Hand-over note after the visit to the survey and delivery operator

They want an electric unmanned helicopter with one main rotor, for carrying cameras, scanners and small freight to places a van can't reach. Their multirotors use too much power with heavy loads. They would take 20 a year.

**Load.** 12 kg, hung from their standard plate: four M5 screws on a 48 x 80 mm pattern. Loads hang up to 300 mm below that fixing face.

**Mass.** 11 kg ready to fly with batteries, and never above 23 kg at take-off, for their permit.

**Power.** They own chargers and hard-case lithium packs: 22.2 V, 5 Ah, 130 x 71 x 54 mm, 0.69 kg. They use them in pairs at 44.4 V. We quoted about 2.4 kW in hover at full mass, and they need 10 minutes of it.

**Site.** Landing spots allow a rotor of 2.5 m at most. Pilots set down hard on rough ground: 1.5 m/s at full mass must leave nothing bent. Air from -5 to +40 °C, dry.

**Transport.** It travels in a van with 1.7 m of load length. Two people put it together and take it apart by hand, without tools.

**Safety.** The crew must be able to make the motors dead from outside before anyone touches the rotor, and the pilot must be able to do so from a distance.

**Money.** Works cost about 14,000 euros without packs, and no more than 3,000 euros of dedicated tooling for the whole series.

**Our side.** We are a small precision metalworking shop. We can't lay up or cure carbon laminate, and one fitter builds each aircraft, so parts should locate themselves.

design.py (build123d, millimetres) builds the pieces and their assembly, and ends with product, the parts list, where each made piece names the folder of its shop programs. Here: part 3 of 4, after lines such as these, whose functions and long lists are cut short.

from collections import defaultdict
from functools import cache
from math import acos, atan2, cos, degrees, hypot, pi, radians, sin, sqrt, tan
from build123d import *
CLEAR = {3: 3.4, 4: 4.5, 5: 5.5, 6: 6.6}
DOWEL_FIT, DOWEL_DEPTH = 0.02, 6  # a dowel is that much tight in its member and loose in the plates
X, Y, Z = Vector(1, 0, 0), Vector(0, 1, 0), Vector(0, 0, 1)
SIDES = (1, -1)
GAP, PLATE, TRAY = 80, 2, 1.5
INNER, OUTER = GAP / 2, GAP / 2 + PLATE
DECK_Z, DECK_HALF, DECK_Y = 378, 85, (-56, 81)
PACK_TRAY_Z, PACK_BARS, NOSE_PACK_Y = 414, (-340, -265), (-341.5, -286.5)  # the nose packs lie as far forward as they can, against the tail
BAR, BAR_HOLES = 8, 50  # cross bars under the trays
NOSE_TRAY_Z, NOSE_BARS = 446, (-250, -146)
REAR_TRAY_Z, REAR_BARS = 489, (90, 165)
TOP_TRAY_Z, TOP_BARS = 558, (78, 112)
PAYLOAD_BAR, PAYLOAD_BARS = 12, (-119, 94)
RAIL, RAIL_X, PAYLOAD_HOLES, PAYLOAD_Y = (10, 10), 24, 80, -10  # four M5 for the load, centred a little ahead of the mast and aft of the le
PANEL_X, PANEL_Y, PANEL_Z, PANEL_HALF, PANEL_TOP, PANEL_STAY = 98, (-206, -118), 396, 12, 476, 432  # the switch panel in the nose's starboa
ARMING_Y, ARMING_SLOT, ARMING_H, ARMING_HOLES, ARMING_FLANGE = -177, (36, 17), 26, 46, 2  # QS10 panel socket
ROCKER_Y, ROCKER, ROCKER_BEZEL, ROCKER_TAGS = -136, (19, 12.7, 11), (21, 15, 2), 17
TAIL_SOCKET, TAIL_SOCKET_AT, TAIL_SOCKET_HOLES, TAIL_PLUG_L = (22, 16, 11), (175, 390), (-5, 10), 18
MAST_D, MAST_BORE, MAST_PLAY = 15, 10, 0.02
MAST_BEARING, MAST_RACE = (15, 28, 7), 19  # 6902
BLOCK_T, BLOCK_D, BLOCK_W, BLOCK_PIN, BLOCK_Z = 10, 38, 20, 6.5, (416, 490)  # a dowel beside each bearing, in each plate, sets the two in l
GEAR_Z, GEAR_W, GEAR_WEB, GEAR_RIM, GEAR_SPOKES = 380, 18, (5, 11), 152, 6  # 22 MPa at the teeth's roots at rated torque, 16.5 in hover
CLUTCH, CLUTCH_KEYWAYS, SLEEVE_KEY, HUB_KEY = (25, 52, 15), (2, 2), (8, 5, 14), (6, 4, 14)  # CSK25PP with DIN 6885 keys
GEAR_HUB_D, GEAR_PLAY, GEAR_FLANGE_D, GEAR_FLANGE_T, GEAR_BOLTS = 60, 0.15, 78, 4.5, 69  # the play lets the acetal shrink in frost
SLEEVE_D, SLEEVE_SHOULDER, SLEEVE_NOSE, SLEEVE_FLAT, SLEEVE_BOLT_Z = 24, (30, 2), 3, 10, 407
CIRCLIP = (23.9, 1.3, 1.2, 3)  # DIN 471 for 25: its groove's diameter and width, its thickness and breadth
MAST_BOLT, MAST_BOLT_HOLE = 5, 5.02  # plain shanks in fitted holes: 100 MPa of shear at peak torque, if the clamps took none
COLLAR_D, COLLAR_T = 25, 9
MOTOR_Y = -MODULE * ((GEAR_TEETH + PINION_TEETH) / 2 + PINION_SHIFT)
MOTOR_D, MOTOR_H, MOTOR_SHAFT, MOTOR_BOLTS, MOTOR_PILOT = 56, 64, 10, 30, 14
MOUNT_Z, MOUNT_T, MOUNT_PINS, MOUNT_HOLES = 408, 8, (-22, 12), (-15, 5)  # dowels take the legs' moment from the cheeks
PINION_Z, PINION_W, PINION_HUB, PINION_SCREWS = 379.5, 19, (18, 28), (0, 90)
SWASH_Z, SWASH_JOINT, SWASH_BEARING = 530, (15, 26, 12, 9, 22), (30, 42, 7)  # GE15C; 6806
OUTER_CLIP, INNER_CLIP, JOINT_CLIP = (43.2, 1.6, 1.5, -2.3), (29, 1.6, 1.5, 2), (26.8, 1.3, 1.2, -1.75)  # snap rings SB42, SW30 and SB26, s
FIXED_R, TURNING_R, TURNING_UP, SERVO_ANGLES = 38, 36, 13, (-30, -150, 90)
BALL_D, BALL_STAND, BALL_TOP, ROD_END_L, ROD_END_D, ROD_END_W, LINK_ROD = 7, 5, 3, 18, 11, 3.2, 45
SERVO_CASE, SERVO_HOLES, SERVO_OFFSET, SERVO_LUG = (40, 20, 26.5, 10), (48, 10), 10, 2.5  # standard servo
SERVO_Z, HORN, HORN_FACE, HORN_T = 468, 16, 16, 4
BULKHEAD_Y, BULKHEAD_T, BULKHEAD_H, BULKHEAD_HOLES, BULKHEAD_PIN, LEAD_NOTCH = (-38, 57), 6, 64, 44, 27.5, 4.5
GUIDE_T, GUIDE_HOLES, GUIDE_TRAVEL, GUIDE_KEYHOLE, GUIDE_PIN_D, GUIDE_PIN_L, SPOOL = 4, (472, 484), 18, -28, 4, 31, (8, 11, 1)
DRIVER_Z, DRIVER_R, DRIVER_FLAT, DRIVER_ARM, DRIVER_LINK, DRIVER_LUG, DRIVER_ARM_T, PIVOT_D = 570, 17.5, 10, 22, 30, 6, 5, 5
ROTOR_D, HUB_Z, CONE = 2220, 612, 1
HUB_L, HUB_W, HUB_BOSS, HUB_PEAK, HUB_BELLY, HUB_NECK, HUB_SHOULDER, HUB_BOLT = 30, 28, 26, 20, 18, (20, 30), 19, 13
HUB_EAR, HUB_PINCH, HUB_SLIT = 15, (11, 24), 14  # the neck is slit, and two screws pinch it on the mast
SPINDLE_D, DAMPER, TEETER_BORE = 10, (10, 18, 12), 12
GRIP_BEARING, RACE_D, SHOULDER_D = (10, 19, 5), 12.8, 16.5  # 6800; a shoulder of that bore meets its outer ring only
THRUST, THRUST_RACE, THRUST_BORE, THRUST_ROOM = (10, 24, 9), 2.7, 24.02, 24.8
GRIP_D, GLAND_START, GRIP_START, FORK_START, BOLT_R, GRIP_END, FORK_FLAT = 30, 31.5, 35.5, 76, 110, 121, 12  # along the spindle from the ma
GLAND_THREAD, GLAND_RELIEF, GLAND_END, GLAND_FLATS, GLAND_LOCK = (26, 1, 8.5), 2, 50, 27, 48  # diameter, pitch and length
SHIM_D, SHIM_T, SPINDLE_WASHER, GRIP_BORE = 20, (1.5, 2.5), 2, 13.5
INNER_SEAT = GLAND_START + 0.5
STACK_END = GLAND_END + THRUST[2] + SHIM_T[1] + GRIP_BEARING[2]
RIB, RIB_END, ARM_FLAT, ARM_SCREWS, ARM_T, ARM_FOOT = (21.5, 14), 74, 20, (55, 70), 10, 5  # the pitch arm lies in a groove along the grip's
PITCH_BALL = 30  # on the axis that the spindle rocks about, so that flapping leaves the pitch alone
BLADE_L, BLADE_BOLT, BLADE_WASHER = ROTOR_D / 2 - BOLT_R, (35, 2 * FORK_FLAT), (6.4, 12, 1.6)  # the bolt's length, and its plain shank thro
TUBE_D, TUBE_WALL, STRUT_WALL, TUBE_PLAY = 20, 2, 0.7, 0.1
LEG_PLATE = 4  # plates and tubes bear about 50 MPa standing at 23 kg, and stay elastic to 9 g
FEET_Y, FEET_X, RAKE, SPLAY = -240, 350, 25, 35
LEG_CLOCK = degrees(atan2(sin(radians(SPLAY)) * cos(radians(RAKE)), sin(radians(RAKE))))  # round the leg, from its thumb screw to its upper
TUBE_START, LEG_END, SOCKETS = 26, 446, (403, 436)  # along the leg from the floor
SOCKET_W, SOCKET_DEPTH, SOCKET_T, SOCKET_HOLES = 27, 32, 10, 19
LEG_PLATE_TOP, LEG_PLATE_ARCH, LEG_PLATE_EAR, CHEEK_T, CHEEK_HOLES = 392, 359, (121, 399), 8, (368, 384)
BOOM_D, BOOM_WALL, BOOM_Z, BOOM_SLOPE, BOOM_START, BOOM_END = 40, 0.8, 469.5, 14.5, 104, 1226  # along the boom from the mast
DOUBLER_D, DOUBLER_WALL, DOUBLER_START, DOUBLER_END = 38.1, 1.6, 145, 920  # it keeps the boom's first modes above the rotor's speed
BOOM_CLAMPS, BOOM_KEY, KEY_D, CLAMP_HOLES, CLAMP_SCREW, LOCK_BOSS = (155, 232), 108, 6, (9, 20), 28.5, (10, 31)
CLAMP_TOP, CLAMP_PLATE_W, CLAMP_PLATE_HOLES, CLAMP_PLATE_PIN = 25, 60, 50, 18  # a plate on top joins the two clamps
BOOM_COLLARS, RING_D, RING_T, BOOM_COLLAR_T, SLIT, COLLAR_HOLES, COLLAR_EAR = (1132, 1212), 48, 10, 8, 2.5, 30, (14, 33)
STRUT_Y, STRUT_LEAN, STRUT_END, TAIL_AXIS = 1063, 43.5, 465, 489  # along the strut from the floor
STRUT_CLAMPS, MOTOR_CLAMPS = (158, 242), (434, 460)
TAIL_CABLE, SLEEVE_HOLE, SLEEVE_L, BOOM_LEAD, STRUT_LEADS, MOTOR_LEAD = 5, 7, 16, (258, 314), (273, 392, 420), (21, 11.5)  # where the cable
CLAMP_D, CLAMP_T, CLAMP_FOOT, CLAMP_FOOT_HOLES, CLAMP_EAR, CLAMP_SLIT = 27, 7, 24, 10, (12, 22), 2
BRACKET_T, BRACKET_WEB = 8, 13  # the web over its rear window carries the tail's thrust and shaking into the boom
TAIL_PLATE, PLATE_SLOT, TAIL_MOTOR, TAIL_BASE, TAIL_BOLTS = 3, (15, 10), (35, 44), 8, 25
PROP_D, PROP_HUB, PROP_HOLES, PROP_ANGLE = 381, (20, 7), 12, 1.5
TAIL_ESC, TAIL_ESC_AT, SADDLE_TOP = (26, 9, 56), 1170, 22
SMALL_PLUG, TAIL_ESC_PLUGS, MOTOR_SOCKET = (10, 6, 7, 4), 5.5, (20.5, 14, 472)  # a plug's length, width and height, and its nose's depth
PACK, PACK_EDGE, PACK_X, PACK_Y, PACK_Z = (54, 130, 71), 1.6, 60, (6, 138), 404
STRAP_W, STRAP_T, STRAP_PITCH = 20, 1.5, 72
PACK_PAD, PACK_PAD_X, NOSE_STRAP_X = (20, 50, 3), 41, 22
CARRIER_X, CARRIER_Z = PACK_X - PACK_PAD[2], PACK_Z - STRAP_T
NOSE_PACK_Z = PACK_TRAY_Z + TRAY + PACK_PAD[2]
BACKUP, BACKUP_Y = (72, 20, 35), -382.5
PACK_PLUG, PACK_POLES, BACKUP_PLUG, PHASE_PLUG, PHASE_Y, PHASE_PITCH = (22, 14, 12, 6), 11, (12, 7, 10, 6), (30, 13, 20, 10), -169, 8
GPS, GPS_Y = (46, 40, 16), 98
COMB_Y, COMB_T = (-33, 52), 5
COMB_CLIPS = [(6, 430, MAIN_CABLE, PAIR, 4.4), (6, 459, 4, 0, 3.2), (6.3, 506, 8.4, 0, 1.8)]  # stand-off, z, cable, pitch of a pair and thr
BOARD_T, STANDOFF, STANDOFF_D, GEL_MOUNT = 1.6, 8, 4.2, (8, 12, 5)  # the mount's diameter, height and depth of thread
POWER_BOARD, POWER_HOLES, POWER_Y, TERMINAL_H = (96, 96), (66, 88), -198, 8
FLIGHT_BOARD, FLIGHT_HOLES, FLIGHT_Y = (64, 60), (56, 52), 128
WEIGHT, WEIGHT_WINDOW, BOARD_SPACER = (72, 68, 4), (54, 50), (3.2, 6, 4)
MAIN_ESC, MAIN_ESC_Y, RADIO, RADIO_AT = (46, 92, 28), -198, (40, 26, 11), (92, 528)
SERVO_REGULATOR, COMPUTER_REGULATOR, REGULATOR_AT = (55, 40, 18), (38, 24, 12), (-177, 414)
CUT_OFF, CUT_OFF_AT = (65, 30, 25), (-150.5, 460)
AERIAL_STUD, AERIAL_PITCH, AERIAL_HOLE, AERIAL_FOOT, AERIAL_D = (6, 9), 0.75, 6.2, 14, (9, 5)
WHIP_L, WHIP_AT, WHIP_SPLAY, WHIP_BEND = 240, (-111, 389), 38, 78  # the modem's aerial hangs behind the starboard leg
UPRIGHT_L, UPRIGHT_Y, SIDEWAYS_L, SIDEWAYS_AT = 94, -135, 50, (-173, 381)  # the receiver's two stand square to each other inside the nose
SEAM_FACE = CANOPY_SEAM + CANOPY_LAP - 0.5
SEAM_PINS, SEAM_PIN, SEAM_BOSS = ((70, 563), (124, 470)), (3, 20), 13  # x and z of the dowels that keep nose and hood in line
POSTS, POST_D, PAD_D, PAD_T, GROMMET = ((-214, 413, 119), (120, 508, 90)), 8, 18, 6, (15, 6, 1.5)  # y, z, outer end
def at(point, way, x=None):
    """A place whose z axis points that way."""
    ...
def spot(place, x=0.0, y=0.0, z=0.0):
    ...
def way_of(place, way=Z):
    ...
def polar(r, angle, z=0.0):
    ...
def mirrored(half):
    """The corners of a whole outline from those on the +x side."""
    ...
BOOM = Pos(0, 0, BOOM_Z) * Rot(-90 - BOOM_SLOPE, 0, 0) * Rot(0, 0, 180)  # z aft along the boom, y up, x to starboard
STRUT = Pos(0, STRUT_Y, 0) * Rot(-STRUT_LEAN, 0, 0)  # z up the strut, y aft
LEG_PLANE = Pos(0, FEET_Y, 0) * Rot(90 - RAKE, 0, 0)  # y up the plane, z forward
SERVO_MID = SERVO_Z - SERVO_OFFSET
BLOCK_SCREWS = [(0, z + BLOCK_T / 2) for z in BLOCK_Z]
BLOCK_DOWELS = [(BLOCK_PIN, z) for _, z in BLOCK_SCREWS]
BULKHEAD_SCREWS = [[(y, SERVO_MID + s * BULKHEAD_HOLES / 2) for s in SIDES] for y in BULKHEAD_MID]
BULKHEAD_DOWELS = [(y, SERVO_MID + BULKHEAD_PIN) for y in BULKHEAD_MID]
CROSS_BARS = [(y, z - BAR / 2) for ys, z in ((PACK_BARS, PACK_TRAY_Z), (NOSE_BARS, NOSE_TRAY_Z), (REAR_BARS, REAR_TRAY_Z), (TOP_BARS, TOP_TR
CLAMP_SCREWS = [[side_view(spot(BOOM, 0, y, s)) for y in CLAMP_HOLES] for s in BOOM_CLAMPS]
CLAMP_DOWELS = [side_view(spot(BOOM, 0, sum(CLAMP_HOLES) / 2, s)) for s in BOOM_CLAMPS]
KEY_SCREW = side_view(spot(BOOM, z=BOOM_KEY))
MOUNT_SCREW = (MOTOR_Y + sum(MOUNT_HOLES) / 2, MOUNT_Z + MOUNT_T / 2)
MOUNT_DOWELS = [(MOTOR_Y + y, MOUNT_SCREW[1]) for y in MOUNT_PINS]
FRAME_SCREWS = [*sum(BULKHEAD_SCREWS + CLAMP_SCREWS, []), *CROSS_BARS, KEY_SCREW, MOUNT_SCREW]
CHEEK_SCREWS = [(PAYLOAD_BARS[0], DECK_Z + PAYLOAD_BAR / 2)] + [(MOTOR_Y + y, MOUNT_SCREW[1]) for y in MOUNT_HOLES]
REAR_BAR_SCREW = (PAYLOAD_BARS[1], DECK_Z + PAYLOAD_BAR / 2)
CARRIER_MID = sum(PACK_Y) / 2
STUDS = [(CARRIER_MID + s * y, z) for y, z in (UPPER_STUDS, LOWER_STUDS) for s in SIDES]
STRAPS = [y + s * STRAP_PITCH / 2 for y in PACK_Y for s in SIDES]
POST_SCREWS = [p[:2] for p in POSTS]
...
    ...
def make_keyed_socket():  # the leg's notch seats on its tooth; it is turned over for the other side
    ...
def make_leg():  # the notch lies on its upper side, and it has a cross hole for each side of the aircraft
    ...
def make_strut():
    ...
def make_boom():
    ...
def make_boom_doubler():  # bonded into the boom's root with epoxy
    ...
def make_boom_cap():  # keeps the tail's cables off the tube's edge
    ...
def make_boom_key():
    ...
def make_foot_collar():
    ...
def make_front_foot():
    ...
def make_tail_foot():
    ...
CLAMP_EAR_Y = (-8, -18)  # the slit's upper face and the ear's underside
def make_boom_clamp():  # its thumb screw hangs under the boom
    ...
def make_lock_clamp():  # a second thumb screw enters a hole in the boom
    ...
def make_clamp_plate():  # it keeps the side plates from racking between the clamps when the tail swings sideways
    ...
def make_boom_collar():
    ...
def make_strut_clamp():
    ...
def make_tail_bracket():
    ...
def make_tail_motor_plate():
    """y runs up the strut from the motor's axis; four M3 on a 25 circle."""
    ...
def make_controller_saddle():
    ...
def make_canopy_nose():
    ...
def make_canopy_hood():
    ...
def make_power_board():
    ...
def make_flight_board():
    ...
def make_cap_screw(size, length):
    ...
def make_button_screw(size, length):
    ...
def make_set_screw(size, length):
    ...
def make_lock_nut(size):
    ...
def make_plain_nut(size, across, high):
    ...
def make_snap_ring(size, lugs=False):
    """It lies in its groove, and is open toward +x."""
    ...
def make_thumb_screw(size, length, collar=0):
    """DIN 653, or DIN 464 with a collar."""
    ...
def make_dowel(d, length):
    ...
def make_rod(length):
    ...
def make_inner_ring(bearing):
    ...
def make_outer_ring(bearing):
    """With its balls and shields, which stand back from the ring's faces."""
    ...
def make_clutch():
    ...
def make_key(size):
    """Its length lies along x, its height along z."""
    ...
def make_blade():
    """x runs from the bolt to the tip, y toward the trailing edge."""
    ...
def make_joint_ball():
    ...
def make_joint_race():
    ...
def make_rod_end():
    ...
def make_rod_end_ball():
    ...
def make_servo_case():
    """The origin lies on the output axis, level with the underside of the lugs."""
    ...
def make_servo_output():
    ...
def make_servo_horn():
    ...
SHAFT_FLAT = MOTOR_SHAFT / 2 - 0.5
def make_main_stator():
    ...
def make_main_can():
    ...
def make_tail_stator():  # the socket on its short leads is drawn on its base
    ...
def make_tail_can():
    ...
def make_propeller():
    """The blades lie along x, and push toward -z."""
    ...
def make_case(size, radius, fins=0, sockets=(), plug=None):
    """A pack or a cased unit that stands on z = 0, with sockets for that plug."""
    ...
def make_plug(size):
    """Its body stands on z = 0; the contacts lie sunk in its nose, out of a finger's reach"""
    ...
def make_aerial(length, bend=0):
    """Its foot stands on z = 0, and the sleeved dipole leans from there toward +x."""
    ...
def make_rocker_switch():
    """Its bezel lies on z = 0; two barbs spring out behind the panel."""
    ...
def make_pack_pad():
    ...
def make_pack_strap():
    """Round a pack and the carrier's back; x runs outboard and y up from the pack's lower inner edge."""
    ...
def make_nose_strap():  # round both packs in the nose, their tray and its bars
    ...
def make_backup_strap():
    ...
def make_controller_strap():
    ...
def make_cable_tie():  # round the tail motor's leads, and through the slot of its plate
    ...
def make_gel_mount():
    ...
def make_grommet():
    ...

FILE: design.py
def make_arming_socket():
    """Its flange hangs under z = 0, the panel's outer face, and its mouth opens toward -z."""
    with BuildPart() as part:
        with BuildSketch():
            RectangleRounded(ARMING_HOLES + 8, ARMING_SLOT[1] + 4, 3)
            with GridLocations(ARMING_HOLES, 0, 2, 1):
                Circle(CLEAR[3] / 2, mode=Mode.SUBTRACT)
        extrude(amount=-ARMING_FLANGE)
        with BuildSketch():
            RectangleRounded(*ARMING_SLOT, 1)
        extrude(amount=ARMING_H)
        with Locations((0, 0, -ARMING_FLANGE)):
            Box(ARMING_SLOT[0] - 3, ARMING_SLOT[1] - 3, 24, mode=Mode.SUBTRACT)
    return part.part


def make_arming_plug():
    with BuildPart() as part:
        Box(ARMING_SLOT[0] - 2.96, ARMING_SLOT[1] - 2.96, 24)
        with BuildSketch():
            RectangleRounded(*ARMING_SLOT, 2)
        extrude(amount=16)
        with BuildSketch(Plane.XZ):  # the bow that a finger pulls
            with Locations((0, 28)):
                RectangleRounded(ARMING_SLOT[0] - 4, 32, 8)
                RectangleRounded(ARMING_SLOT[0] - 12, 22, 5, mode=Mode.SUBTRACT)
        extrude(amount=3, both=True)
    return part.part


def make_tail_socket():
    """It lies on z = 0, with its flange toward -x and its mouth toward +x."""
    length, width, height = TAIL_SOCKET
    with BuildPart() as part:
        with BuildSketch():
            RectangleRounded(-4 * TAIL_SOCKET_HOLES[0], width, 2)
            with Locations(*[(TAIL_SOCKET_HOLES[0], s * TAIL_SOCKET_HOLES[1] / 2) for s in SIDES]):
                Circle(CLEAR[3] / 2, mode=Mode.SUBTRACT)
        extrude(amount=2)
        Box(*TAIL_SOCKET, align=(Align.MIN, Align.CENTER, Align.MIN))
        with Locations((length, 0, height / 2)):
            Box(20, width - 3, height - 3, mode=Mode.SUBTRACT)
    return part.part


def make_tail_plug():
    """Its origin lies in the socket's mouth."""
    _, width, height = TAIL_SOCKET
    with BuildPart() as part:
        Box(20, width - 2.96, height - 2.96)
        with BuildSketch(Plane.YZ):
            RectangleRounded(width, height - 1, 2)
        extrude(amount=TAIL_PLUG_L)
    return part.part


# ======== Where every copy goes, in the order of assembly
PLACES, BODIES, JOINS, STEPS = defaultdict(list), defaultdict(list), [], [[]]


def copy_of(piece, place, body="frame"):
    PLACES[piece].append(place)
    BODIES[body].append(name := f"{piece}-{len(PLACES[piece])}")
    return name


def put(names, way=None, travel=30):
    """One step of the order."""
    names = [names] if isinstance(names, str) else list(names)
    STEPS[-1].append({"put": names, **({"from": [round(v, 5) for v in Vector(way).normalized()], "travel": travel} if way is not None else {})})
    return names[0] if len(names) == 1 else names


def put_along(name, *moves):
    """A step with several straight moves, from its place outward."""
    STEPS[-1].append({"put": [name], "path": [[round(v, 3) for v in Vector(move)] for move in moves]})


def fit(piece, place, way=None, travel=30, body="frame"):
    return put(copy_of(piece, place, body), way, travel)


def screw(piece, points, way, body="frame"):
    """Screws or nuts whose bearing faces lie at these points; they come from that way."""
    return put([copy_of(piece, at(p, way), body) for p in points], way, int(piece.rpartition("x")[2]) + 2 if "x" in piece else 16)


def join(a, b, how):
    JOINS.append([a, b, how])


def aside():
    STEPS.append([])


def built(name):
    """Closes what was built aside since aside()."""
    steps = STEPS.pop()
    STEPS[0].append({"group": name, "steps": steps})
    return "@" + name


def dowels(member, points, piece="Dowel 3x8"):
    """Pressed into both ends of a member, at these points of the side view."""
    for s in SIDES:
        for pin in [put(copy_of(piece, at((s * (INNER - DOWEL_DEPTH), y, z), s * X)), s * X, DOWEL_DEPTH + 2) for y, z in points]:
            join(pin, member, "press")


def tie(piece, place, *around):
    STEPS[-1].append({"put": [strap := copy_of(piece, place)], "in_place": "tied"})
    for other in around:
        join(strap, other, "tie")


def clip(piece, place, way, grooved, body, travel=10):
    """A snap ring that springs into its groove."""
    join(fit(piece, place, way, travel, body), grooved, "snap")


def plug_in(piece, place, unit, travel=7):
    """A push fit in a unit's socket: its sprung contacts hold it, and a hand pulls it"""
    join(fit(piece, place, way_of(place), travel), unit, "press")


def aerial(piece, place, wall):
    """Its stud goes through a wall of that thickness."""
    out = way_of(place)
    fit(piece, place, out, 12)
    fit("Aerial nut", at(spot(place, z=-wall), -out), -out, 10)


def bearing(kind, place, way, outer_body, inner_body, travel=20):
    return put([copy_of(f"{kind} outer ring", place, outer_body), copy_of(f"{kind} inner ring", place, inner_body)], way, travel)


def beside(x, z=DECK_Z, y=0):
    """For flat pieces that are drawn in side view."""
    return at((x, y, z), X, Y)


def rod_end(eye, stud, toward, body, ball_body, way=None):
    """A rod end whose ball is bolted along stud; its shank points at toward."""
    along = (toward - eye).normalized()
    housing = copy_of("Rod end", at(eye, stud - along * stud.dot(along), along), body)
    return put([housing, copy_of("Rod end ball", at(eye, stud), ball_body)], way, 14)


def link(body, a, a_stud, a_body, b, b_stud, b_body):
    """A threaded rod with a locked rod end on each end."""
    along = (b - a).normalized()
    aside()
    fit("Link rod", at((a + b) / 2 + along * LINK_ROD / 2, along), body=body)
    for eye, way in ((a, along), (b, -along)):
        fit("Jam nut", at(eye + way * ROD_END_L, way), -way, 14, body)
    rod_end(a, a_stud, b, body, a_body, -along)
    rod_end(b, b_stud, a, body, b_body, along)
    return built(body)


SPOOL_AT = Vector(0, BULKHEAD_Y[1] + BULKHEAD_T + GUIDE_T / 2, SWASH_Z)
SERVOS = []  # name, output axis, its direction, the horn's ball, the swashplate's ball


def servo_group(name, face, out, pin, units):
    """A bulkhead with its servos, horns and links; out is the way that the outputs point."""
    aside()
    dowels(fit("Servo bulkhead", at((0, face - out.Y * BULKHEAD_T, SERVO_MID), out, Z.cross(out))), [pin])
    for title, x, horn, angle in units:
        axis = Vector(x, face, SERVO_Z)
        place, ball, top = at(axis, out, -Z), axis + horn * HORN + out * (HORN_FACE + BALL_STAND), polar(FIXED_R, angle, SWASH_Z)
        put([copy_of("Servo case", place), copy_of("Servo output", at(axis, out, horn), title)], out, 40)
        screw("Screw M3x8", [spot(place, SERVO_OFFSET + u, v, SERVO_LUG) for u, v in corners_of(SERVO_HOLES)], out)
        fit("Servo horn", at(axis, out, horn), out, 10, title)  # it slides on the spline, and its screw clamps it on the shaft's end
        screw("Screw M3x6", [axis + out * HORN_FACE], out, title)
        put(link(f"{title} link", ball, out, title, top, polar(1, angle), "fixed ring"), out, 20)
        screw("Cap screw M3x12", [ball + out * BALL_TOP], out, title)
        SERVOS.append((title, axis, out, ball, top))
    if out.Y < 0:
        fit("Swash guide", at((0, face + BULKHEAD_T, SWASH_Z), Y, -X), Y, 10)
        screw("Screw M3x10", [(0, face + BULKHEAD_T + GUIDE_T, z) for z in GUIDE_HOLES], Y)
        put_along(copy_of("Guide spool", at(SPOOL_AT, Y), "guide spool"), Z * GUIDE_KEYHOLE, Y * 12)
    return built(name)


def side_group(s):
    aside()
    fit("Side plate", beside(INNER if s > 0 else -OUTER))
    for piece, (y, z) in [*zip(("Nose post", "Hood post"), POST_SCREWS), *[("Panel post", p) for p in PANEL_POSTS if s < 0]]:
        fit(piece, at((s * OUTER, y, z), s * X), s * X, 10)
        screw("Screw M4x8", [(s * INNER, y, z)], -s * X)
    for y, z in STUDS:
        fit("Pack stud", at((s * OUTER, y, z), s * X), s * X, 10)
        screw("Screw M3x8", [(s * INNER, y, z)], -s * X)
    if s > 0:
        fit("Tail socket", at((OUTER, *TAIL_SOCKET_AT), X, Y), X, 10)
        screw("Screw M3x10", [(OUTER + 2, y, z) for y, z in SOCKET_SCREWS], X)
        screw("Nut M3", [(INNER, y, z) for y, z in SOCKET_SCREWS], -X)
        aerial("Sideways aerial", at((OUTER, *SIDEWAYS_AT), X), PLATE)
    return built("port side" if s > 0 else "starboard side")


def side_screws(s, points, piece="Screw M3x8"):
    screw(piece, [(s * OUTER, y, z) for y, z in points], s * X)


def lay_frame():
    """Each member is set on its dowels in the starboard plate and screwed there; the port plate closes the frame."""
    put(side_group(-1))
    put(servo_group("front servos", BULKHEAD_Y[0], Y, BULKHEAD_DOWELS[0], [("port servo", HORN, X, SERVO_ANGLES[0]), ("starboard servo", -HORN, -X, SERVO_ANGLES[1])]), X, 100)
    side_screws(-1, BULKHEAD_SCREWS[0])
    put(servo_group("rear servo unit", BULKHEAD_Y[1], -Y, BULKHEAD_DOWELS[1], [("rear servo", HORN, -X, SERVO_ANGLES[2])]), X, 100)
    side_screws(-1, BULKHEAD_SCREWS[1])
    aside()
    block = fit("Bearing block", Pos(0, 0, BLOCK_Z[1]))
    join(bearing("Mast bearing", Pos(0, 0, BLOCK_Z[1] + BLOCK_T - MAST_BEARING[2]), Z, "frame", "rotor")[0], block, "press")
    dowels(block, [BLOCK_DOWELS[1]])
    put_along(built("upper block"), X * (PLATE + 1), Z * 80)
    side_screws(-1, [BLOCK_SCREWS[1]], "Screw M4x8")
    screw("Screw M3x16", [(*p, BLOCK_Z[1] + BLOCK_T) for p in TIES], Z)
    aside()
    mount = fit("Motor mount", Pos(0, 0, MOUNT_Z))
    join(bearing("Mast bearing", Pos(0, 0, BLOCK_Z[0]), -Z, "frame", "rotor")[0], mount, "press")
    dowels(mount, [BLOCK_DOWELS[0]])
    dowels(mount, MOUNT_DOWELS, "Dowel 4x16")
    motor = Pos(0, MOTOR_Y, MOUNT_Z + MOUNT_T)
    put([copy_of("Main stator", motor), copy_of("Main can", motor * Rot(0, 0, 180), "main motor")], Z, 50)
    screw("Screw M4x16", [polar(MOTOR_BOLTS / 2, 45 + 90 * k, MOUNT_Z) + Y * MOTOR_Y for k in range(4)], -Z)
    fit("Pinion", Pos(0, MOTOR_Y, PINION_Z) * Rot(0, 0, 180), -Z, 30, "main motor")
    for angle in PINION_SCREWS:
        screw("Set screw M4x5", [polar(SHAFT_FLAT + 5, angle + 180, PINION_Z + PINION_SCREW) + Y * MOTOR_Y], polar(1, angle + 180), "main motor")
    put(built("main motor unit"), X, 100)
    side_screws(-1, [MOUNT_SCREW])
    side_screws(-1, [BLOCK_SCREWS[0]], "Screw M4x8")
    screw("Screw M3x16", [(*p, BLOCK_Z[0]) for p in TIES], -Z)
    up = way_of(BOOM, Y)
    for piece, s, pin, screws in zip(("Lock clamp", "Boom clamp"), BOOM_CLAMPS, CLAMP_DOWELS, CLAMP_SCREWS):
        aside()
        dowels(clamp := fit(piece, BOOM * Pos(0, 0, s)), [pin])
        join(fit("Dowel 3x8", at(spot(BOOM, CLAMP_PLATE_PIN, CLAMP_TOP - DOWEL_DEPTH, s), up), up, DOWEL_DEPTH + 2), clamp, "press")
        put(built(piece.lower()), X, 90)
        side_screws(-1, screws)
    fit("Clamp plate", BOOM * Pos(0, CLAMP_TOP, sum(BOOM_CLAMPS) / 2) * Rot(-90, 0, 0), up, 10)
    screw("Screw M3x8", [spot(BOOM, k * CLAMP_PLATE_HOLES / 2, CLAMP_TOP + TRAY, s) for s in BOOM_CLAMPS for k in SIDES], up)
    for y, z in CROSS_BARS:
        fit("Cross bar", Pos(0, y, z), X, 90)
        side_screws(-1, [(y, z)])
    fit("Boom key", at((0, *KEY_SCREW), X), X, 90)
    side_screws(-1, [KEY_SCREW])
    put(side_group(1), X, 30)
    side_screws(1, BLOCK_SCREWS, "Screw M4x8")
    side_screws(1, FRAME_SCREWS)


RAIL_Z = DECK_Z - PLATE - RAIL[1]


def lay_drive():
    base = Pos(0, 0, GEAR_Z)
    aside()
    hub = fit("Gear hub", base * Rot(0, 0, -90), body="rotor")
    join(clutch := fit("Clutch", base, -Z, 20, "rotor"), hub, "press")
    keys_z = GEAR_Z + CLUTCH[2] / 2
    join(fit("Hub key", at((0, CLUTCH_KEYWAYS[1] - CLUTCH[1] / 2 - 0.05, keys_z), -Y, Z), -Z, 16, "rotor"), hub, "glue")  # retaining compound keeps it in its open keyway
    aside()
    sleeve = fit("Clutch sleeve", base, body="rotor")
    join(fit("Sleeve key", at((KEY_FLOOR, 0, keys_z), X, Z), X, 8, "rotor"), sleeve, "press")
    put(built("keyed sleeve"), Z, 20)
    join(sleeve, clutch, "press")
    clip("Circlip", base * Pos(0, 0, -CIRCLIP[2]) * Rot(0, 0, 180), -Z, sleeve, "rotor")
    fit("Main gear", base * Rot(0, 0, -90), -Z, 20, "rotor")
    screw("Screw M3x10", [polar(GEAR_BOLTS / 2, 360 * k / GEAR_SPOKES - 90, GEAR_Z + GEAR_WEB[0]) for k in range(GEAR_SPOKES)], -Z, "rotor")
    put(built("gear unit"), -Z, 50)
    join(sleeve, fit("Mast", base, Z, 130, "rotor"), "clamp")
    screw("Mast bolt M5x30", [(SLEEVE_FLAT, 0, SLEEVE_BOLT_Z)], X, "rotor")
    screw("Nut M5", [(-SLEEVE_FLAT, 0, SLEEVE_BOLT_Z)], -X, "rotor")
    fit("Mast collar", Pos(0, 0, BLOCK_Z[1] + BLOCK_T), Z, 120, "rotor")
    for angle in (-60, -120):
        screw("Set screw M4x5", [polar((MAST_D - MAST_PLAY) / 2 + 5, angle, BLOCK_Z[1] + BLOCK_T + (COLLAR_T + 1) / 2)], polar(1, angle), "rotor")
    aside()
    fit("Bottom plate", Pos(0, 0, DECK_Z - PLATE))
    put([copy_of("Payload bar", Pos(0, y, DECK_Z + PAYLOAD_BAR / 2)) for y in PAYLOAD_BARS], Z, 20)
    for s in SIDES:
        fit("Payload rail", at((s * RAIL_X, 0, RAIL_Z), Z, Y), -Z, 10)
        screw("Screw M4x20", [(s * RAIL_X, y, RAIL_Z) for y in PAYLOAD_BARS], -Z)
    put(built("floor"), -Z, 80)
    for s in SIDES:
        side_screws(s, [REAR_BAR_SCREW], "Screw M4x10")
        fit("Leg cheek", beside(OUTER if s > 0 else -OUTER - CHEEK_T), s * X, 20)
        screw("Screw M4x16", [(s * (OUTER + CHEEK_T), y, z) for y, z in CHEEK_SCREWS], s * X)


def lay_swashplate():
    centre = Pos(0, 0, SWASH_Z)
    seat = centre * Pos(0, 0, -SWASH_BEARING[2] / 2)
    aside()
    fixed = fit("Fixed ring", centre, body="fixed ring")
    outer, inner = bearing("Swash bearing", seat, Z, "fixed ring", "turning ring")
    clip("Outer snap ring", centre * Pos(0, 0, SWASH_BEARING[2] / 2), Z, fixed, "fixed ring")
    turning = fit("Turning ring", centre, Z, 20, "turning ring")
    clip("Inner snap ring", seat * Pos(0, 0, -INNER_CLIP[2]), -Z, turning, "turning ring")
    race, _ = put([copy_of("Swash joint race", centre, "turning ring"), copy_of("Swash joint ball", centre, "swash ball")], -Z, 20)
    clip("Joint snap ring", centre * Pos(0, 0, -SWASH_JOINT[3] / 2 - JOINT_CLIP[2]), -Z, turning, "turning ring")
    for pair in ((outer, fixed), (inner, turning), (race, turning)):
        join(*pair, "glue")  # retaining compound takes up the play, as a press would pinch the thin rings; shoulders and snap rings bear the load
    put(built("swashplate"), Z, 100)
    for angle in SERVO_ANGLES[:2]:
        screw("Cap screw M3x14", [polar(FIXED_R + BALL_TOP, angle, SWASH_Z)], polar(1, angle), "fixed ring")
    fit("Guide pin", at((0, FIXED_R + BALL_TOP, SWASH_Z), Y), Y, 45, "fixed ring")


DRIVER_OUT, DRIVER_SIDE = Y, -X
DRIVER_PIVOT, DRIVER_BALL = DRIVER_OUT * DRIVER_R + Z * DRIVER_Z, DRIVER_OUT * TURNING_R + Z * (SWASH_Z + TURNING_UP)
DRIVER_SPAN = DRIVER_BALL - DRIVER_PIVOT
DRIVER_LEAN = atan2(DRIVER_SPAN.Z, TURNING_R - DRIVER_R) + acos((DRIVER_ARM ** 2 + DRIVER_SPAN.length ** 2 - DRIVER_LINK ** 2) / (2 * DRIVER_ARM * DRIVER_SPAN.length))
DRIVER_ELBOW = DRIVER_PIVOT + (DRIVER_OUT * cos(DRIVER_LEAN) + Z * sin(DRIVER_LEAN)) * DRIVER_ARM


def lay_driver():
    """The scissor link that turns the swashplate with the mast."""
    side, down = DRIVER_SIDE, (DRIVER_BALL - DRIVER_ELBOW).normalized()
    aside()
    fit("Driver hub", Pos(0, 0, DRIVER_Z) * Rot(0, 0, 90), body="rotor")
    fit("Driver arm", at(DRIVER_PIVOT + side * (DRIVER_LUG / 2 + 0.1), side, DRIVER_ELBOW - DRIVER_PIVOT), side, 10, "driver arm")
    aside()
    fit("Driver knuckle", at(DRIVER_ELBOW, side, down), body="driver link")
    fit("Driver rod", at(DRIVER_ELBOW + down * (KNUCKLE_L + 6), down), down, 10, "driver link")
    rod_end(DRIVER_BALL, DRIVER_OUT, DRIVER_ELBOW, "driver link", "turning ring", down)
    put(built("driver link"), -side, 10)
    for point, body in ((DRIVER_PIVOT, "rotor"), (DRIVER_ELBOW, "driver link")):
        fit("Pivot bush", at(point + side * DRIVER_LUG / 2, side), side, 10, body)
        screw("Cap screw M3x12", [point + side * (DRIVER_LUG / 2 + BUSH_L + BUSH_FLANGE)], side, body)
    put(built("driver"), Z, 80)
    screw("Cap screw M3x25", [(DRIVER_FLAT, 0, DRIVER_Z)], X, "rotor")
    screw("Nut M3", [(-DRIVER_FLAT, 0, DRIVER_Z)], -X, "rotor")
    screw("Cap screw M3x14", [DRIVER_BALL + DRIVER_OUT * BALL_TOP], DRIVER_OUT, "turning ring")


ARMS = [(title, Pos(0, 0, HUB_Z) * Rot(0, 0, turn) * Rot(90, 0, 0), polar(TURNING_R, turn, SWASH_Z + TURNING_UP), polar(1, turn))
        for title, turn in (("front", 0), ("rear", 180))]  # name, the grip's axes (z outward, y up), the pitch link's lower ball and its stud


def lay_head():
    aside()
    hub = fit("Hub", Pos(0, 0, HUB_Z), body="rotor")
    dampers = [fit("Damper", axes * Pos(0, 0, HUB_L - DAMPER[2]), way_of(axes), 12, "rotor") for _, axes, _, _ in ARMS]
    spindle = fit("Spindle", ARMS[0][1], -Y, 100, "rotor")
    for damper in dampers:
        join(damper, hub, "press")
        join(damper, spindle, "press")
    for title, axes, _, _ in ARMS:
        out, aft, body, along = way_of(axes), way_of(axes, X), f"{title} grip", lambda u: axes * Pos(0, 0, u)
        fit("Grip spacer", along(HUB_L), out, 40, "rotor")
        aside()
        grip = fit("Grip", along(GRIP_START), body=body)
        join(bearing("Grip bearing", along(STACK_END - GRIP_BEARING[2]), -out, body, "rotor", 35)[0], grip, "press")
        fit("Grip shim", along(GLAND_END + THRUST[2]), -out, 30, "rotor")
        put([copy_of("Thrust race and cage", along(GLAND_END), body), copy_of("Thrust race", along(GLAND_END + THRUST[2] - THRUST_RACE), "rotor")], -out, 30)
        aside()
        gland = fit("Grip gland", along(GLAND_START), body=body)
        join(bearing("Grip bearing", along(INNER_SEAT), -out, body, "rotor")[0], gland, "press")
        put(built(f"{title} gland"), -out, 20)
        screw("Set screw M3x6", [spot(axes, GLAND_PILOT / 2 + 6, 0, GLAND_LOCK)], aft, body)  # locks the gland; the pitch arm shuts it in
        fit("Pitch arm", axes * Rot(90, 0, 0), aft, 10, body)
        screw("Screw M3x10", [spot(axes, ARM_FLAT + ARM_FOOT, 0, u) for u in ARM_SCREWS], aft, body)
        put(built(body), out, 60)
        fit("Spindle washer", along(STACK_END), out, 65, "rotor")
        fit("Cap screw M6x16", along(STACK_END + SPINDLE_WASHER), out, 75, "rotor")
    put(built("head"), Z, 90)
    screw("Mast bolt M5x35", [(HUB_W / 2, 0, HUB_Z - HUB_BOLT)], X, "rotor")
    screw("Nut M5", [(-HUB_W / 2, 0, HUB_Z - HUB_BOLT)], -X, "rotor")
    for s in SIDES:
        screw("Cap screw M4x20", [(s * HUB_NECK[0] / 2, s * HUB_PINCH[0], HUB_Z - HUB_PINCH[1])], s * X, "rotor")
    join(hub, "Mast-1", "clamp")
    for title, axes, low, stud in ARMS:
        top, inward, body = spot(axes, PITCH_BALL), -way_of(axes), f"{title} grip"
        put(link(f"{title} pitch link", top, inward, body, low, stud, "turning ring"), stud, 20)
        screw("Cap screw M3x14", [top + inward * BALL_TOP], inward, body)
        screw("Cap screw M3x14", [low + stud * BALL_TOP], stud, "turning ring")


WEIGHT_Z = REAR_TRAY_Z + TRAY + GEL_MOUNT[1]
FLIGHT_Z = WEIGHT_Z + WEIGHT[2] + BOARD_SPACER[2]

def lay_electronics():
    # "glue" under regulators and radios is double-sided foam tape, which is peeled off to change them
    def deck(name, bars, z, way):
        put_along(built(name), Z * 3, way * 100)
        screw("Screw M3x8", [(s * BAR_HOLES / 2, b, z + TRAY) for b in bars for s in SIDES], Z)

    def card(piece, y, z, way, posts, bolt):
        put_along(copy_of(piece, Pos(0, y, z)), Z * 4, way * 80)
        screw(bolt, [(*p, z + BOARD_T) for p in posts], Z)

    aside()
    nose_tray = fit("Nose tray", Pos(0, sum(NOSE_BARS) / 2, NOSE_TRAY_Z))
    for standoff in put([copy_of("Standoff", Pos(*p, NOSE_TRAY_Z)) for p in POWER_POSTS], -Z, 12):
        join(standoff, nose_tray, "press")
    controller = fit("Main controller", Pos(0, MAIN_ESC_Y, NOSE_TRAY_Z) * Rot(0, 180, 0), -Z, 10)
    join(controller, nose_tray, "glue")
    tie("Controller strap", at((0, MAIN_ESC_Y, NOSE_TRAY_Z), -Y, X), controller, nose_tray)
    aerial("Upright aerial", Pos(0, UPRIGHT_Y, NOSE_TRAY_Z + TRAY), TRAY)
    deck("nose tray", NOSE_BARS, NOSE_TRAY_Z, Z)
    card("Power board", POWER_Y, NOSE_TRAY_Z + STANDOFF, Z, POWER_POSTS, "Screw M3x6")
    plug_in("Phase plug", PLACES["Main controller"][0] * PHASE_SOCKET, controller, PHASE_PLUG[3] + 1)
    aside()
    fit("Rear tray", Pos(0, sum(REAR_BARS) / 2, REAR_TRAY_Z))
    put([copy_of("Gel mount", Pos(*p, REAR_TRAY_Z + TRAY)) for p in FLIGHT_POSTS], Z, 10)
    screw("Screw M3x6", [(*p, REAR_TRAY_Z) for p in FLIGHT_POSTS], -Z)
    deck("rear tray", REAR_BARS, REAR_TRAY_Z, Y)
    put_along(copy_of("Board weight", Pos(0, FLIGHT_Y, WEIGHT_Z)), Z * 4, Y * 80)
    put([copy_of("Board spacer", Pos(*p, WEIGHT_Z + WEIGHT[2])) for p in FLIGHT_POSTS], Z, 10)
    card("Flight board", FLIGHT_Y, FLIGHT_Z, Y, FLIGHT_POSTS, "Screw M3x14")
    fit("Pack tray", Pos(0, sum(PACK_BARS) / 2, PACK_TRAY_Z), Z, 20)
    screw("Screw M3x8", [(s * BAR_HOLES / 2, b, PACK_TRAY_Z + TRAY) for b in PACK_BARS for s in SIDES], Z)
    for s, regulator, radio, plate in zip(SIDES, ("Servo regulator", "Computer regulator"), ("Data modem", "Receiver"), ("Side plate-2", "Side plate-1")):
        for piece, (y, z) in ((regulator, REGULATOR_AT), (radio, RADIO_AT)):
            join(fit(piece, at((s * OUTER, y, z), s * X, Y), s * X, 10), plate, "glue")
        for y in COMB_Y:
            join(fit("Cable comb", at((s * OUTER, y, COMB_CLIPS[0][1]), -s * Y, s * X), s * X, 15), plate, "glue")
    aside()
    panel = fit("Switch panel", beside(-PANEL_X - PLATE))
    join(fit("Rocker switch", at((-PANEL_X - PLATE, ROCKER_Y, PANEL_Z), -X, Y), -X, 20), panel, "snap")
    join(fit("Motor cut-off", at((-PANEL_X, *CUT_OFF_AT), X, Y), X, 10), panel, "glue")
    put(built("panel unit"), -X, 40)
    screw("Screw M3x6", [(-PANEL_X - PLATE, *PANEL_POSTS[2])], -X)
    fit("Arming socket", at((-PANEL_X - PLATE, ARMING_Y, PANEL_Z), X, Y), -X, ARMING_H + 4)
    screw("Screw M3x8", [(-ARMING_MOUTH, y, z) for y, z in PANEL_POSTS[:2]], -X)
    top = fit("Top tray", Pos(0, sum(TOP_BARS) / 2, TOP_TRAY_Z), Y, 80)
    screw("Screw M3x8", [(s * BAR_HOLES / 2, b, TOP_TRAY_Z + TRAY) for b in TOP_BARS for s in SIDES], Z)
    join(fit("Satellite receiver", Pos(0, GPS_Y, TOP_TRAY_Z + TRAY), Y, 50), top, "glue")


def shoe(piece, axes, tube_copy):
    """A foot, bonded into the end of a tube that rises along axes from the floor."""
    up = way_of(axes)
    join(fit(piece, at(axes.position, Z, up.cross(Z)), -up, 30), tube_copy, "glue")


def sleeve(passage, axes, d, tube_copy):
    """A rubber sleeve in the wall of a tube that lies along axes."""
    outside, inside = passage
    way = (outside - inside).normalized()
    wall = d / 2 / way.cross(way_of(axes)).length
    join(fit("Cable sleeve", at(inside + way * (wall - SLEEVE_L / 2), way), way, 25), tube_copy, "press")


def lay_legs():
    forward, legs = way_of(LEG_PLANE), [LEG_PLANE * Pos(s * FEET_X, 0, 0) * Rot(0, 0, s * SPLAY) * Rot(-90, 0, 0) * Rot(0, 0, 180) for s in SIDES]
    face = SOCKET_DEPTH / 2 + LEG_PLATE
    for n in (-1, 1):
        put_along(copy_of("Leg plate", LEG_PLANE * Pos(0, LEG_PLATE_TOP, n * (SOCKET_DEPTH + LEG_PLATE) / 2 - LEG_PLATE / 2)), forward * n * 4, way_of(LEG_PLANE, -Y) * 70)
        screw("Screw M4x12", [spot(LEG_PLANE, s * CHEEK_X, v, n * face) for s in SIDES for v in CHEEK_HOLES], forward * n)
        if n < 0:
            aerial("Modem aerial", at(spot(LEG_PLANE, *WHIP_AT, -face), -forward, way_of(LEG_PLANE, polar(1, -90 - WHIP_SPLAY))), LEG_PLATE)
            put([copy_of("Leg socket", leg * Pos(0, 0, SOCKETS[0]) * Rot(0, 180, 0)) for leg in legs], forward, 20)
            put([copy_of("Keyed socket", leg * Pos(0, 0, SOCKETS[1]) * Rot(0, turn, 0)) for leg, turn in zip(legs, (180, 0))], forward, 20)
        screw("Screw M3x10", [spot(leg, k * SOCKET_HOLES / 2, n * face, t) for leg in legs for t in SOCKETS for k in SIDES], forward * n)
    for s, title, leg in zip(SIDES, ("port leg", "starboard leg"), legs):
        aside()
        shank = fit("Leg", leg * Pos(0, 0, TUBE_START) * Rot(0, 0, s * LEG_CLOCK))
        join(fit("Foot collar", leg * Pos(0, 0, TUBE_START), -way_of(leg), 15), shank, "glue")
        shoe("Front foot", leg, shank)
        put(built(title), -way_of(leg), 60)
        screw("Thumb screw M4x35", [spot(leg, 0, -face, SOCKETS[1])], -forward)


def lay_tail():
    aft, up = way_of(BOOM), way_of(STRUT)

    def collar(piece, place, ear, tube_copy, way, travel, bolt):
        join(fit(piece, place, way, travel), tube_copy, "clamp")
        screw(bolt, [spot(place, ear[0] / 2, ear[1] - 4)], way_of(place, X))

    aside()
    strut = fit("Strut", STRUT * Pos(0, 0, TUBE_START))
    for t in STRUT_CLAMPS + MOTOR_CLAMPS:
        collar("Strut clamp", STRUT * Pos(0, 0, t) * Rot(0, 0, 180 * (t in MOTOR_CLAMPS)), CLAMP_EAR, strut, up, STRUT_END - t + 10, "Cap screw M3x12")
    shoe("Tail foot", STRUT, strut)
    for passage in (INTO_STRUT, TO_MOTOR):
        sleeve(passage, STRUT, TUBE_D, strut)
    aside()
    plate = at(TAIL_HUB, X, up.cross(X))
    motor_plate = fit("Tail motor plate", plate)
    put([copy_of("Tail stator", TAIL_MOTOR_AXES), copy_of("Tail can", at(TAIL_HUB, -X, polar(1, PROP_ANGLE).Y * Z + polar(1, PROP_ANGLE).X * Y), "tail rotor")], -X, 20)
    screw("Screw M3x8", [spot(plate, *polar(TAIL_BOLTS / 2, 45 + 90 * k, TAIL_PLATE)) for k in range(4)], X)
    put(built("tail motor unit"), X, 60)
    screw("Screw M3x8", [spot(plate, s * CLAMP_FOOT_HOLES / 2, t - TAIL_AXIS, TAIL_PLATE) for t in MOTOR_CLAMPS for s in SIDES], X)
    plug_in("Motor plug", TAIL_MOTOR_AXES * TAIL_MOTOR_SOCKET, "Tail stator-1", SMALL_PLUG[3] + 1)
    tie("Cable tie", STRUT * Pos(0, 0, sum(MOTOR_CLAMPS) / 2), motor_plate)
    strut_unit = built("strut unit")
    aside()
    boom = fit("Boom", BOOM * Pos(0, 0, BOOM_START))
    join(fit("Boom doubler", BOOM * Pos(0, 0, DOUBLER_START), -aft, DOUBLER_END - BOOM_START + 5), boom, "glue")
    for s, turn in zip(BOOM_COLLARS, (Rot(0, 180, 0), Rot(0, 0, 180))):
        collar("Boom collar", BOOM * Pos(0, 0, s) * turn, COLLAR_EAR, boom, aft, BOOM_END - s + 10, "Cap screw M3x14")
    sleeve(INTO_BOOM, BOOM, (BOOM_D + DOUBLER_D) / 2 - DOUBLER_WALL, boom)  # it lines both walls
    join(fit("Boom cap", BOOM * Pos(0, 0, BOOM_END), aft, 10), boom, "glue")
    join(saddle := fit("Controller saddle", BOOM * Pos(0, 0, TAIL_ESC_AT), way_of(BOOM, Y), 20), boom, "glue")
    join(fit("Tail controller", TAIL_ESC_AXES, way_of(BOOM, Y), 20), saddle, "glue")  # double-sided foam tape
    fit("Tail bracket", beside(-CLAMP_FOOT - BRACKET_T, TAIL_ORIGIN.Z, TAIL_ORIGIN.Y), -X, 10)
    screw("Screw M3x14", [p - X * (CLAMP_FOOT + BRACKET_T) for p in TAIL_SCREWS[:4]], -X)
    put(strut_unit, X, 60)
    screw("Screw M3x14", [p - X * (CLAMP_FOOT + BRACKET_T) for p in TAIL_SCREWS[4:]], -X)
    for piece, place in zip(("Supply plug", "Motor plug"), TAIL_ESC_SOCKETS):
        plug_in(piece, TAIL_ESC_AXES * place, "Tail controller-1")
    put(built("tail"), aft, 150)
    down = way_of(BOOM, -Y)
    screw("Thumb screw M4x16", [spot(BOOM, 0, -LOCK_BOSS[1], BOOM_CLAMPS[0])], down)
    for clamp, s in zip(("Lock clamp-1", "Boom clamp-1"), BOOM_CLAMPS):
        screw("Thumb screw M4x16", [spot(BOOM, CLAMP_SCREW, CLAMP_EAR_Y[1], s)], down)
        join(clamp, boom, "clamp")
    join(fit("Tail plug", PLACES["Tail socket"][0] * Pos(TAIL_SOCKET[0], 0, TAIL_SOCKET[2] / 2), Y, 15), "Tail socket-1", "press")


def lay_packs_and_covers():
    floor = PACK_TRAY_Z + TRAY
    pads = [Pos(s * PACK_PAD_X, y, floor) for y in NOSE_PACK_Y for s in SIDES] + [Pos(0, BACKUP_Y, floor) * Rot(0, 0, 90)]
    for pad in put([copy_of("Pack pad", place) for place in pads], Z, 10):
        join(pad, "Pack tray-1", "glue")
    packs = [fit("Pack", Pos(0, y, NOSE_PACK_Z) * Rot(0, 0, -90 * s), Z, 80) for y, s in zip(NOSE_PACK_Y, SIDES)]
    for s in SIDES:
        tie("Nose strap", beside(s * NOSE_STRAP_X, PACK_TRAY_Z, sum(PACK_BARS) / 2), "Pack tray-1", *packs)
    backup = fit("Backup pack", Pos(0, BACKUP_Y, NOSE_PACK_Z), Z, 80)
    tie("Backup strap", beside(0, PACK_TRAY_Z, BACKUP_Y), "Pack tray-1", backup)
    plug_in("Backup plug", PLACES["Backup pack"][0] * BACKUP_SOCKET, backup)
    for s in SIDES:
        carrier = fit("Pack carrier", at((s * CARRIER_X, CARRIER_MID, CARRIER_Z), s * X, s * Y), s * X, 40)
        screw("Screw M3x8", [(s * CARRIER_X, y, z) for y, z in STUDS], s * X)
        for pad in put([copy_of("Pack pad", at((s * CARRIER_X, y, PACK_Z + PACK[2] / 2), s * X, Y)) for y in STRAPS], s * X, 10):
            join(pad, carrier, "glue")
        for y in PACK_Y:
            pack = fit("Pack", Pos(s * (PACK_X + PACK[0] / 2), y, PACK_Z) * Rot(0, 0, 90 - 90 * s), s * X, 60)
            for k in SIDES:
                tie("Pack strap", at((s * PACK_X, y + k * STRAP_PITCH / 2, PACK_Z), -s * Y, s * X), carrier, pack)
    for k, place in enumerate(PLACES["Pack"], 1):
        plug_in("Pack plug", place * PACK_SOCKET, f"Pack-{k}")
    aside()
    nose = fit("Canopy nose", Pos(0, 0, DECK_Z))
    for pin in put([copy_of("Dowel 3x20", at((x, SEAM_FACE - SEAM_PIN[1] / 2, z), Y)) for x, z in mirrored(list(SEAM_PINS))], Y, 15):
        join(pin, nose, "glue")
    shells = (nose, built("nose shell")), (hood := copy_of("Canopy hood", Pos(0, 0, DECK_Z)), hood)
    for (shell, unit), way, (y, z, end) in zip(shells, (-Y, Y), POSTS):
        put(unit, way, 380)
        for s in SIDES:
            join(fit("Grommet", at((s * end, y, z), s * X), s * X, 12), shell, "press")
            screw("Thumb screw M3x12", [(s * (end + PAD_T + GROMMET[2]), y, z)], s * X)


def fork_of(axes):
    return axes * Pos(0, 0, BOLT_R) * Rot(-CONE, 0, 0)


def lay_blades():
    for title, axes, _, _ in ARMS:
        out, up = way_of(fork_of(axes)), way_of(fork_of(axes), Y)
        root = at(fork_of(axes).position, up, out)
        fit("Blade", root, out, 40, f"{title} blade")
        fit("Blade bolt", at(spot(root, z=FORK_FLAT), up), up, 40, f"{title} grip")
        fit("Blade washer", at(spot(root, z=-FORK_FLAT), -up), -up, 14, f"{title} grip")
        fit("Nut M6", at(spot(root, z=-FORK_FLAT - BLADE_WASHER[2]), -up), -up, 12, f"{title} grip")
    seat = PLACES["Tail can"][0] * Pos(0, 0, TAIL_MOTOR[1])
    fit("Propeller", seat, -X, 15, "tail rotor")
    screw("Cap screw M3x12", [spot(seat, 0, s * PROP_HOLES / 2, PROP_HUB[1]) for s in SIDES], -X, "tail rotor")
    plug_in("Arming plug", at((-ARMING_MOUTH, ARMING_Y, PANEL_Z), -X, Y), "Arming socket-1", 35)


for lay in (lay_frame, lay_drive, lay_swashplate, lay_driver, lay_head, lay_tail, lay_electronics, lay_legs, lay_packs_and_covers, lay_blades):
    lay()


def copies(piece, shape):
    return [place * shape for place in PLACES[piece]]


if __name__ == "__main__":
    assembly = Compound(children=[
        *copies("Side plate", make_side_plate()),  # Side plate
        *copies("Bottom plate", make_bottom_plate()),  # Bottom plate
        *copies("Nose tray", make_nose_tray()),  # Nose tray
        *copies("Rear tray", make_rear_tray()),  # Rear tray
        *copies("Top tray", make_top_tray()),  # Top tray
        *copies("Pack tray", make_pack_tray()),  # Pack tray
        *copies("Board weight", make_board_weight()),  # Board weight
        *copies("Switch panel", make_switch_panel()),  # Switch panel
        *copies("Cable comb", make_cable_comb()),  # Cable comb
        *copies("Cross bar", make_cross_bar()),  # Cross bar
        *copies("Payload bar", make_payload_bar()),  # Payload bar
        *copies("Payload rail", make_payload_rail()),  # Payload rail
        *copies("Bearing block", make_bearing_block()),  # Bearing block
        *copies("Motor mount", make_motor_mount()),  # Motor mount
        *copies("Servo bulkhead", make_servo_bulkhead()),  # Servo bulkhead
        *copies("Swash guide", make_swash_guide()),  # Swash guide
        *copies("Guide spool", make_guide_spool()),  # Guide spool
        *copies("Nose post", make_nose_post()),  # Nose post
        *copies("Hood post", make_hood_post()),  # Hood post
        *copies("Panel post", make_panel_post()),  # Panel post
        *copies("Pack stud", make_pack_stud()),  # Pack stud
        *copies("Pack carrier", make_pack_carrier()),  # Pack carrier
        *copies("Main gear", make_main_gear()),  # Main gear
        *copies("Gear hub", make_gear_hub()),  # Gear hub
        *copies("Clutch sleeve", make_clutch_sleeve()),  # Clutch sleeve
        *copies("Mast", make_mast()),  # Mast
        *copies("Mast collar", make_mast_collar()),  # Mast collar
        *copies("Pinion", make_pinion()),  # Pinion
        *copies("Fixed ring", make_fixed_ring()),  # Fixed ring
        *copies("Turning ring", make_turning_ring()),  # Turning ring
        *copies("Guide pin", make_guide_pin()),  # Guide pin
        *copies("Driver hub", make_driver_hub()),  # Driver hub
        *copies("Driver arm", make_driver_arm()),  # Driver arm
        *copies("Driver knuckle", make_driver_knuckle()),  # Driver knuckle
        *copies("Pivot bush", make_pivot_bush()),  # Pivot bush
        *copies("Hub", make_hub()),  # Hub
        *copies("Spindle", make_spindle()),  # Spindle
        *copies("Grip", make_grip()),  # Grip
        *copies("Grip gland", make_grip_gland()),  # Grip gland
        *copies("Pitch arm", make_pitch_arm()),  # Pitch arm
        *copies("Grip spacer", make_grip_spacer()),  # Grip spacer
        *copies("Grip shim", make_grip_shim()),  # Grip shim
        *copies("Spindle washer", make_spindle_washer()),  # Spindle washer
        *copies("Leg plate", make_leg_plate()),  # Leg plate
        *copies("Leg cheek", make_leg_cheek()),  # Leg cheek
        *copies("Leg socket", make_leg_socket()),  # Leg socket
        *copies("Keyed socket", make_keyed_socket()),  # Keyed socket
        *copies("Leg", make_leg()),  # Leg
        *copies("Strut", make_strut()),  # Strut
        *copies("Boom", make_boom()),  # Boom
        *copies("Boom doubler", make_boom_doubler()),  # Boom doubler
        *copies("Boom cap", make_boom_cap()),  # Boom cap
        *copies("Boom key", make_boom_key()),  # Boom key
        *copies("Foot collar", make_foot_collar()),  # Foot collar
        *copies("Front foot", make_front_foot()),  # Front foot
        *copies("Tail foot", make_tail_foot()),  # Tail foot
        *copies("Boom clamp", make_boom_clamp()),  # Boom clamp
        *copies("Lock clamp", make_lock_clamp()),  # Lock clamp
        *copies("Clamp plate", make_clamp_plate()),  # Clamp plate
        *copies("Boom collar", make_boom_collar()),  # Boom collar
        *copies("Strut clamp", make_strut_clamp()),  # Strut clamp
        *copies("Tail bracket", make_tail_bracket()),  # Tail bracket
        *copies("Tail motor plate", make_tail_motor_plate()),  # Tail motor plate
        *copies("Controller saddle", make_controller_saddle()),  # Controller saddle
        *copies("Canopy nose", make_canopy_nose()),  # Canopy nose
        *copies("Canopy hood", make_canopy_hood()),  # Canopy hood
        *copies("Power board", make_power_board()),  # Power board
        *copies("Flight board", make_flight_board()),  # Flight board
        *copies("Thumb screw M3x12", make_thumb_screw(3, 12)),  # Thumb screw M3x12
        *copies("Thumb screw M4x16", make_thumb_screw(4, 16, 6)),  # Thumb screw M4x16
        *copies("Thumb screw M4x35", make_thumb_screw(4, 35, 6)),  # Thumb screw M4x35
        *copies("Jam nut", make_plain_nut(3, 5.5, 2.4)),  # Jam nut
        *copies("Aerial nut", make_plain_nut(AERIAL_STUD[0], 10, 3)),  # Aerial nut
        *copies("Dowel 3x8", make_dowel(3, 8)),  # Dowel 3x8
        *copies("Dowel 4x16", make_dowel(4, 16)),  # Dowel 4x16
        *copies("Dowel 3x20", make_dowel(*SEAM_PIN)),  # Dowel 3x20
        *copies("Standoff", washer(3, STANDOFF_D, STANDOFF)),  # Standoff
        *copies("Link rod", make_rod(LINK_ROD)),  # Link rod
        *copies("Driver rod", make_rod(12)),  # Driver rod
        *copies("Mast bearing inner ring", make_inner_ring(MAST_BEARING)),  # Mast bearing inner ring
        *copies("Mast bearing outer ring", make_outer_ring(MAST_BEARING)),  # Mast bearing outer ring
        *copies("Grip bearing inner ring", make_inner_ring(GRIP_BEARING)),  # Grip bearing inner ring
        *copies("Grip bearing outer ring", make_outer_ring(GRIP_BEARING)),  # Grip bearing outer ring
        *copies("Swash bearing inner ring", make_inner_ring(SWASH_BEARING)),  # Swash bearing inner ring
        *copies("Swash bearing outer ring", make_outer_ring(SWASH_BEARING)),  # Swash bearing outer ring
        *copies("Thrust race and cage", washer(THRUST[0] + 1, THRUST[1], THRUST[2] - THRUST_RACE)),  # Thrust race and cage
        *copies("Thrust race", washer(*THRUST[:2], THRUST_RACE)),  # Thrust race
        *copies("Swash joint ball", make_joint_ball()),  # Swash joint ball
        *copies("Swash joint race", make_joint_race()),  # Swash joint race
        *copies("Clutch", make_clutch()),  # Clutch
        *copies("Sleeve key", make_key(SLEEVE_KEY)),  # Sleeve key
        *copies("Hub key", make_key(HUB_KEY)),  # Hub key
        *copies("Circlip", make_snap_ring(CIRCLIP, lugs=True)),  # Circlip
        *copies("Outer snap ring", make_snap_ring(OUTER_CLIP)),  # Outer snap ring
        *copies("Inner snap ring", make_snap_ring(INNER_CLIP)),  # Inner snap ring
        *copies("Joint snap ring", make_snap_ring(JOINT_CLIP)),  # Joint snap ring
        *copies("Blade", make_blade()),  # Blade
        *copies("Blade bolt", make_button_screw(6, BLADE_BOLT[0])),  # Blade bolt
        *copies("Blade washer", washer(*BLADE_WASHER)),  # Blade washer
        *copies("Cable sleeve", washer(TAIL_CABLE, SLEEVE_HOLE + 0.1, SLEEVE_L)),  # Cable sleeve
        *copies("Pack pad", make_pack_pad()),  # Pack pad
        *copies("Pack strap", make_pack_strap()),  # Pack strap
        *copies("Nose strap", make_nose_strap()),  # Nose strap
        *copies("Backup strap", make_backup_strap()),  # Backup strap
        *copies("Controller strap", make_controller_strap()),  # Controller strap
        *copies("Cable tie", make_cable_tie()),  # Cable tie
        *copies("Gel mount", make_gel_mount()),  # Gel mount
        *copies("Board spacer", washer(*BOARD_SPACER)),  # Board spacer
        *copies("Rod end", make_rod_end()),  # Rod end
        *copies("Rod end ball", make_rod_end_ball()),  # Rod end ball
        *copies("Damper", washer(SPINDLE_D - 0.1, DAMPER[1] + 0.1, DAMPER[2])),  # Damper
        *copies("Grommet", make_grommet()),  # Grommet
        *copies("Servo case", make_servo_case()),  # Servo case
        *copies("Servo output", make_servo_output()),  # Servo output
        *copies("Servo horn", make_servo_horn()),  # Servo horn
        *copies("Main stator", make_main_stator()),  # Main stator
        *copies("Main can", make_main_can()),  # Main can
        *copies("Tail stator", make_tail_stator()),  # Tail stator
        *copies("Tail can", make_tail_can()),  # Tail can
        *copies("Propeller", make_propeller()),  # Propeller

        *copies("Pack", make_case(PACK, PACK_EDGE, sockets=[PACK_SOCKET], plug=PACK_PLUG)),  # Pack
        *copies("Backup pack", make_case(BACKUP, PACK_EDGE, sockets=[BACKUP_SOCKET], plug=BACKUP_PLUG)),  # Backup pack
        *copies("Main controller", make_case(MAIN_ESC, 2, 7, [PHASE_SOCKET], PHASE_PLUG)),  # Main controller
        *copies("Tail controller", make_case((TAIL_ESC[0], TAIL_ESC[2], TAIL_ESC[1]), 2, sockets=TAIL_ESC_SOCKETS, plug=SMALL_PLUG)),  # Tail controller
        *copies("Motor cut-off", make_case(CUT_OFF, 2)),  # Motor cut-off
        *copies("Servo regulator", make_case(SERVO_REGULATOR, 1.5)),  # Servo regulator
        *copies("Computer regulator", make_case(COMPUTER_REGULATOR, 1.5)),  # Computer regulator
        *copies("Receiver", make_case(RADIO, 1.5)),  # Receiver
        *copies("Data modem", make_case(RADIO, 1.5)),  # Data modem
        *copies("Satellite receiver", make_case(GPS, 2)),  # Satellite receiver
        *copies("Modem aerial", make_aerial(WHIP_L, WHIP_BEND)),  # Modem aerial
        *copies("Upright aerial", make_aerial(UPRIGHT_L)),  # Upright aerial
        *copies("Sideways aerial", make_aerial(SIDEWAYS_L)),  # Sideways aerial
        *copies("Rocker switch", make_rocker_switch()),  # Rocker switch
        *copies("Arming socket", make_arming_socket()),  # Arming socket
        *copies("Arming plug", make_arming_plug()),  # Arming plug
        *copies("Tail socket", make_tail_socket()),  # Tail socket
        *copies("Tail plug", make_tail_plug()),  # Tail plug
        *copies("Pack plug", make_plug(PACK_PLUG)),  # Pack plug
        *copies("Backup plug", make_plug(BACKUP_PLUG)),  # Backup plug
        *copies("Phase plug", make_plug(PHASE_PLUG)),  # Phase plug
        *copies("Motor plug", make_plug(SMALL_PLUG)),  # Motor plug
        *copies("Supply plug", make_plug(SMALL_PLUG)),  # Supply plug
        *copies("Cap screw M3x12", make_cap_screw(3, 12)),  # Cap screw M3x12
        *copies("Cap screw M3x14", make_cap_screw(3, 14)),  # Cap screw M3x14
        *copies("Cap screw M3x25", make_cap_screw(3, 25)),  # Cap screw M3x25
        *copies("Cap screw M4x20", make_cap_screw(4, 20)),  # Cap screw M4x20
        *copies("Mast bolt M5x30", make_cap_screw(MAST_BOLT, 30)),  # Mast bolt M5x30
        *copies("Mast bolt M5x35", make_cap_screw(MAST_BOLT, 35)),  # Mast bolt M5x35
        *copies("Cap screw M6x16", make_cap_screw(6, 16)),  # Cap screw M6x16
        *copies("Nut M3", make_lock_nut(3)),  # Nut M3
        *copies("Nut M5", make_lock_nut(5)),  # Nut M5
        *copies("Nut M6", make_lock_nut(6)),  # Nut M6
        *copies("Screw M3x6", make_button_screw(3, 6)),  # Screw M3x6
        *copies("Screw M3x8", make_button_screw(3, 8)),  # Screw M3x8
        *copies("Screw M4x8", make_button_screw(4, 8)),  # Screw M4x8
        *copies("Screw M3x10", make_button_screw(3, 10)),  # Screw M3x10
        *copies("Screw M3x14", make_button_screw(3, 14)),  # Screw M3x14
        *copies("Screw M3x16", make_button_screw(3, 16)),  # Screw M3x16
        *copies("Screw M4x10", make_button_screw(4, 10)),  # Screw M4x10
        *copies("Screw M4x12", make_button_screw(4, 12)),  # Screw M4x12
        *copies("Screw M4x16", make_button_screw(4, 16)),  # Screw M4x16
        *copies("Screw M4x20", make_button_screw(4, 20)),  # Screw M4x20
        *copies("Set screw M3x6", make_set_screw(3, 6)),  # Set screw M3x6
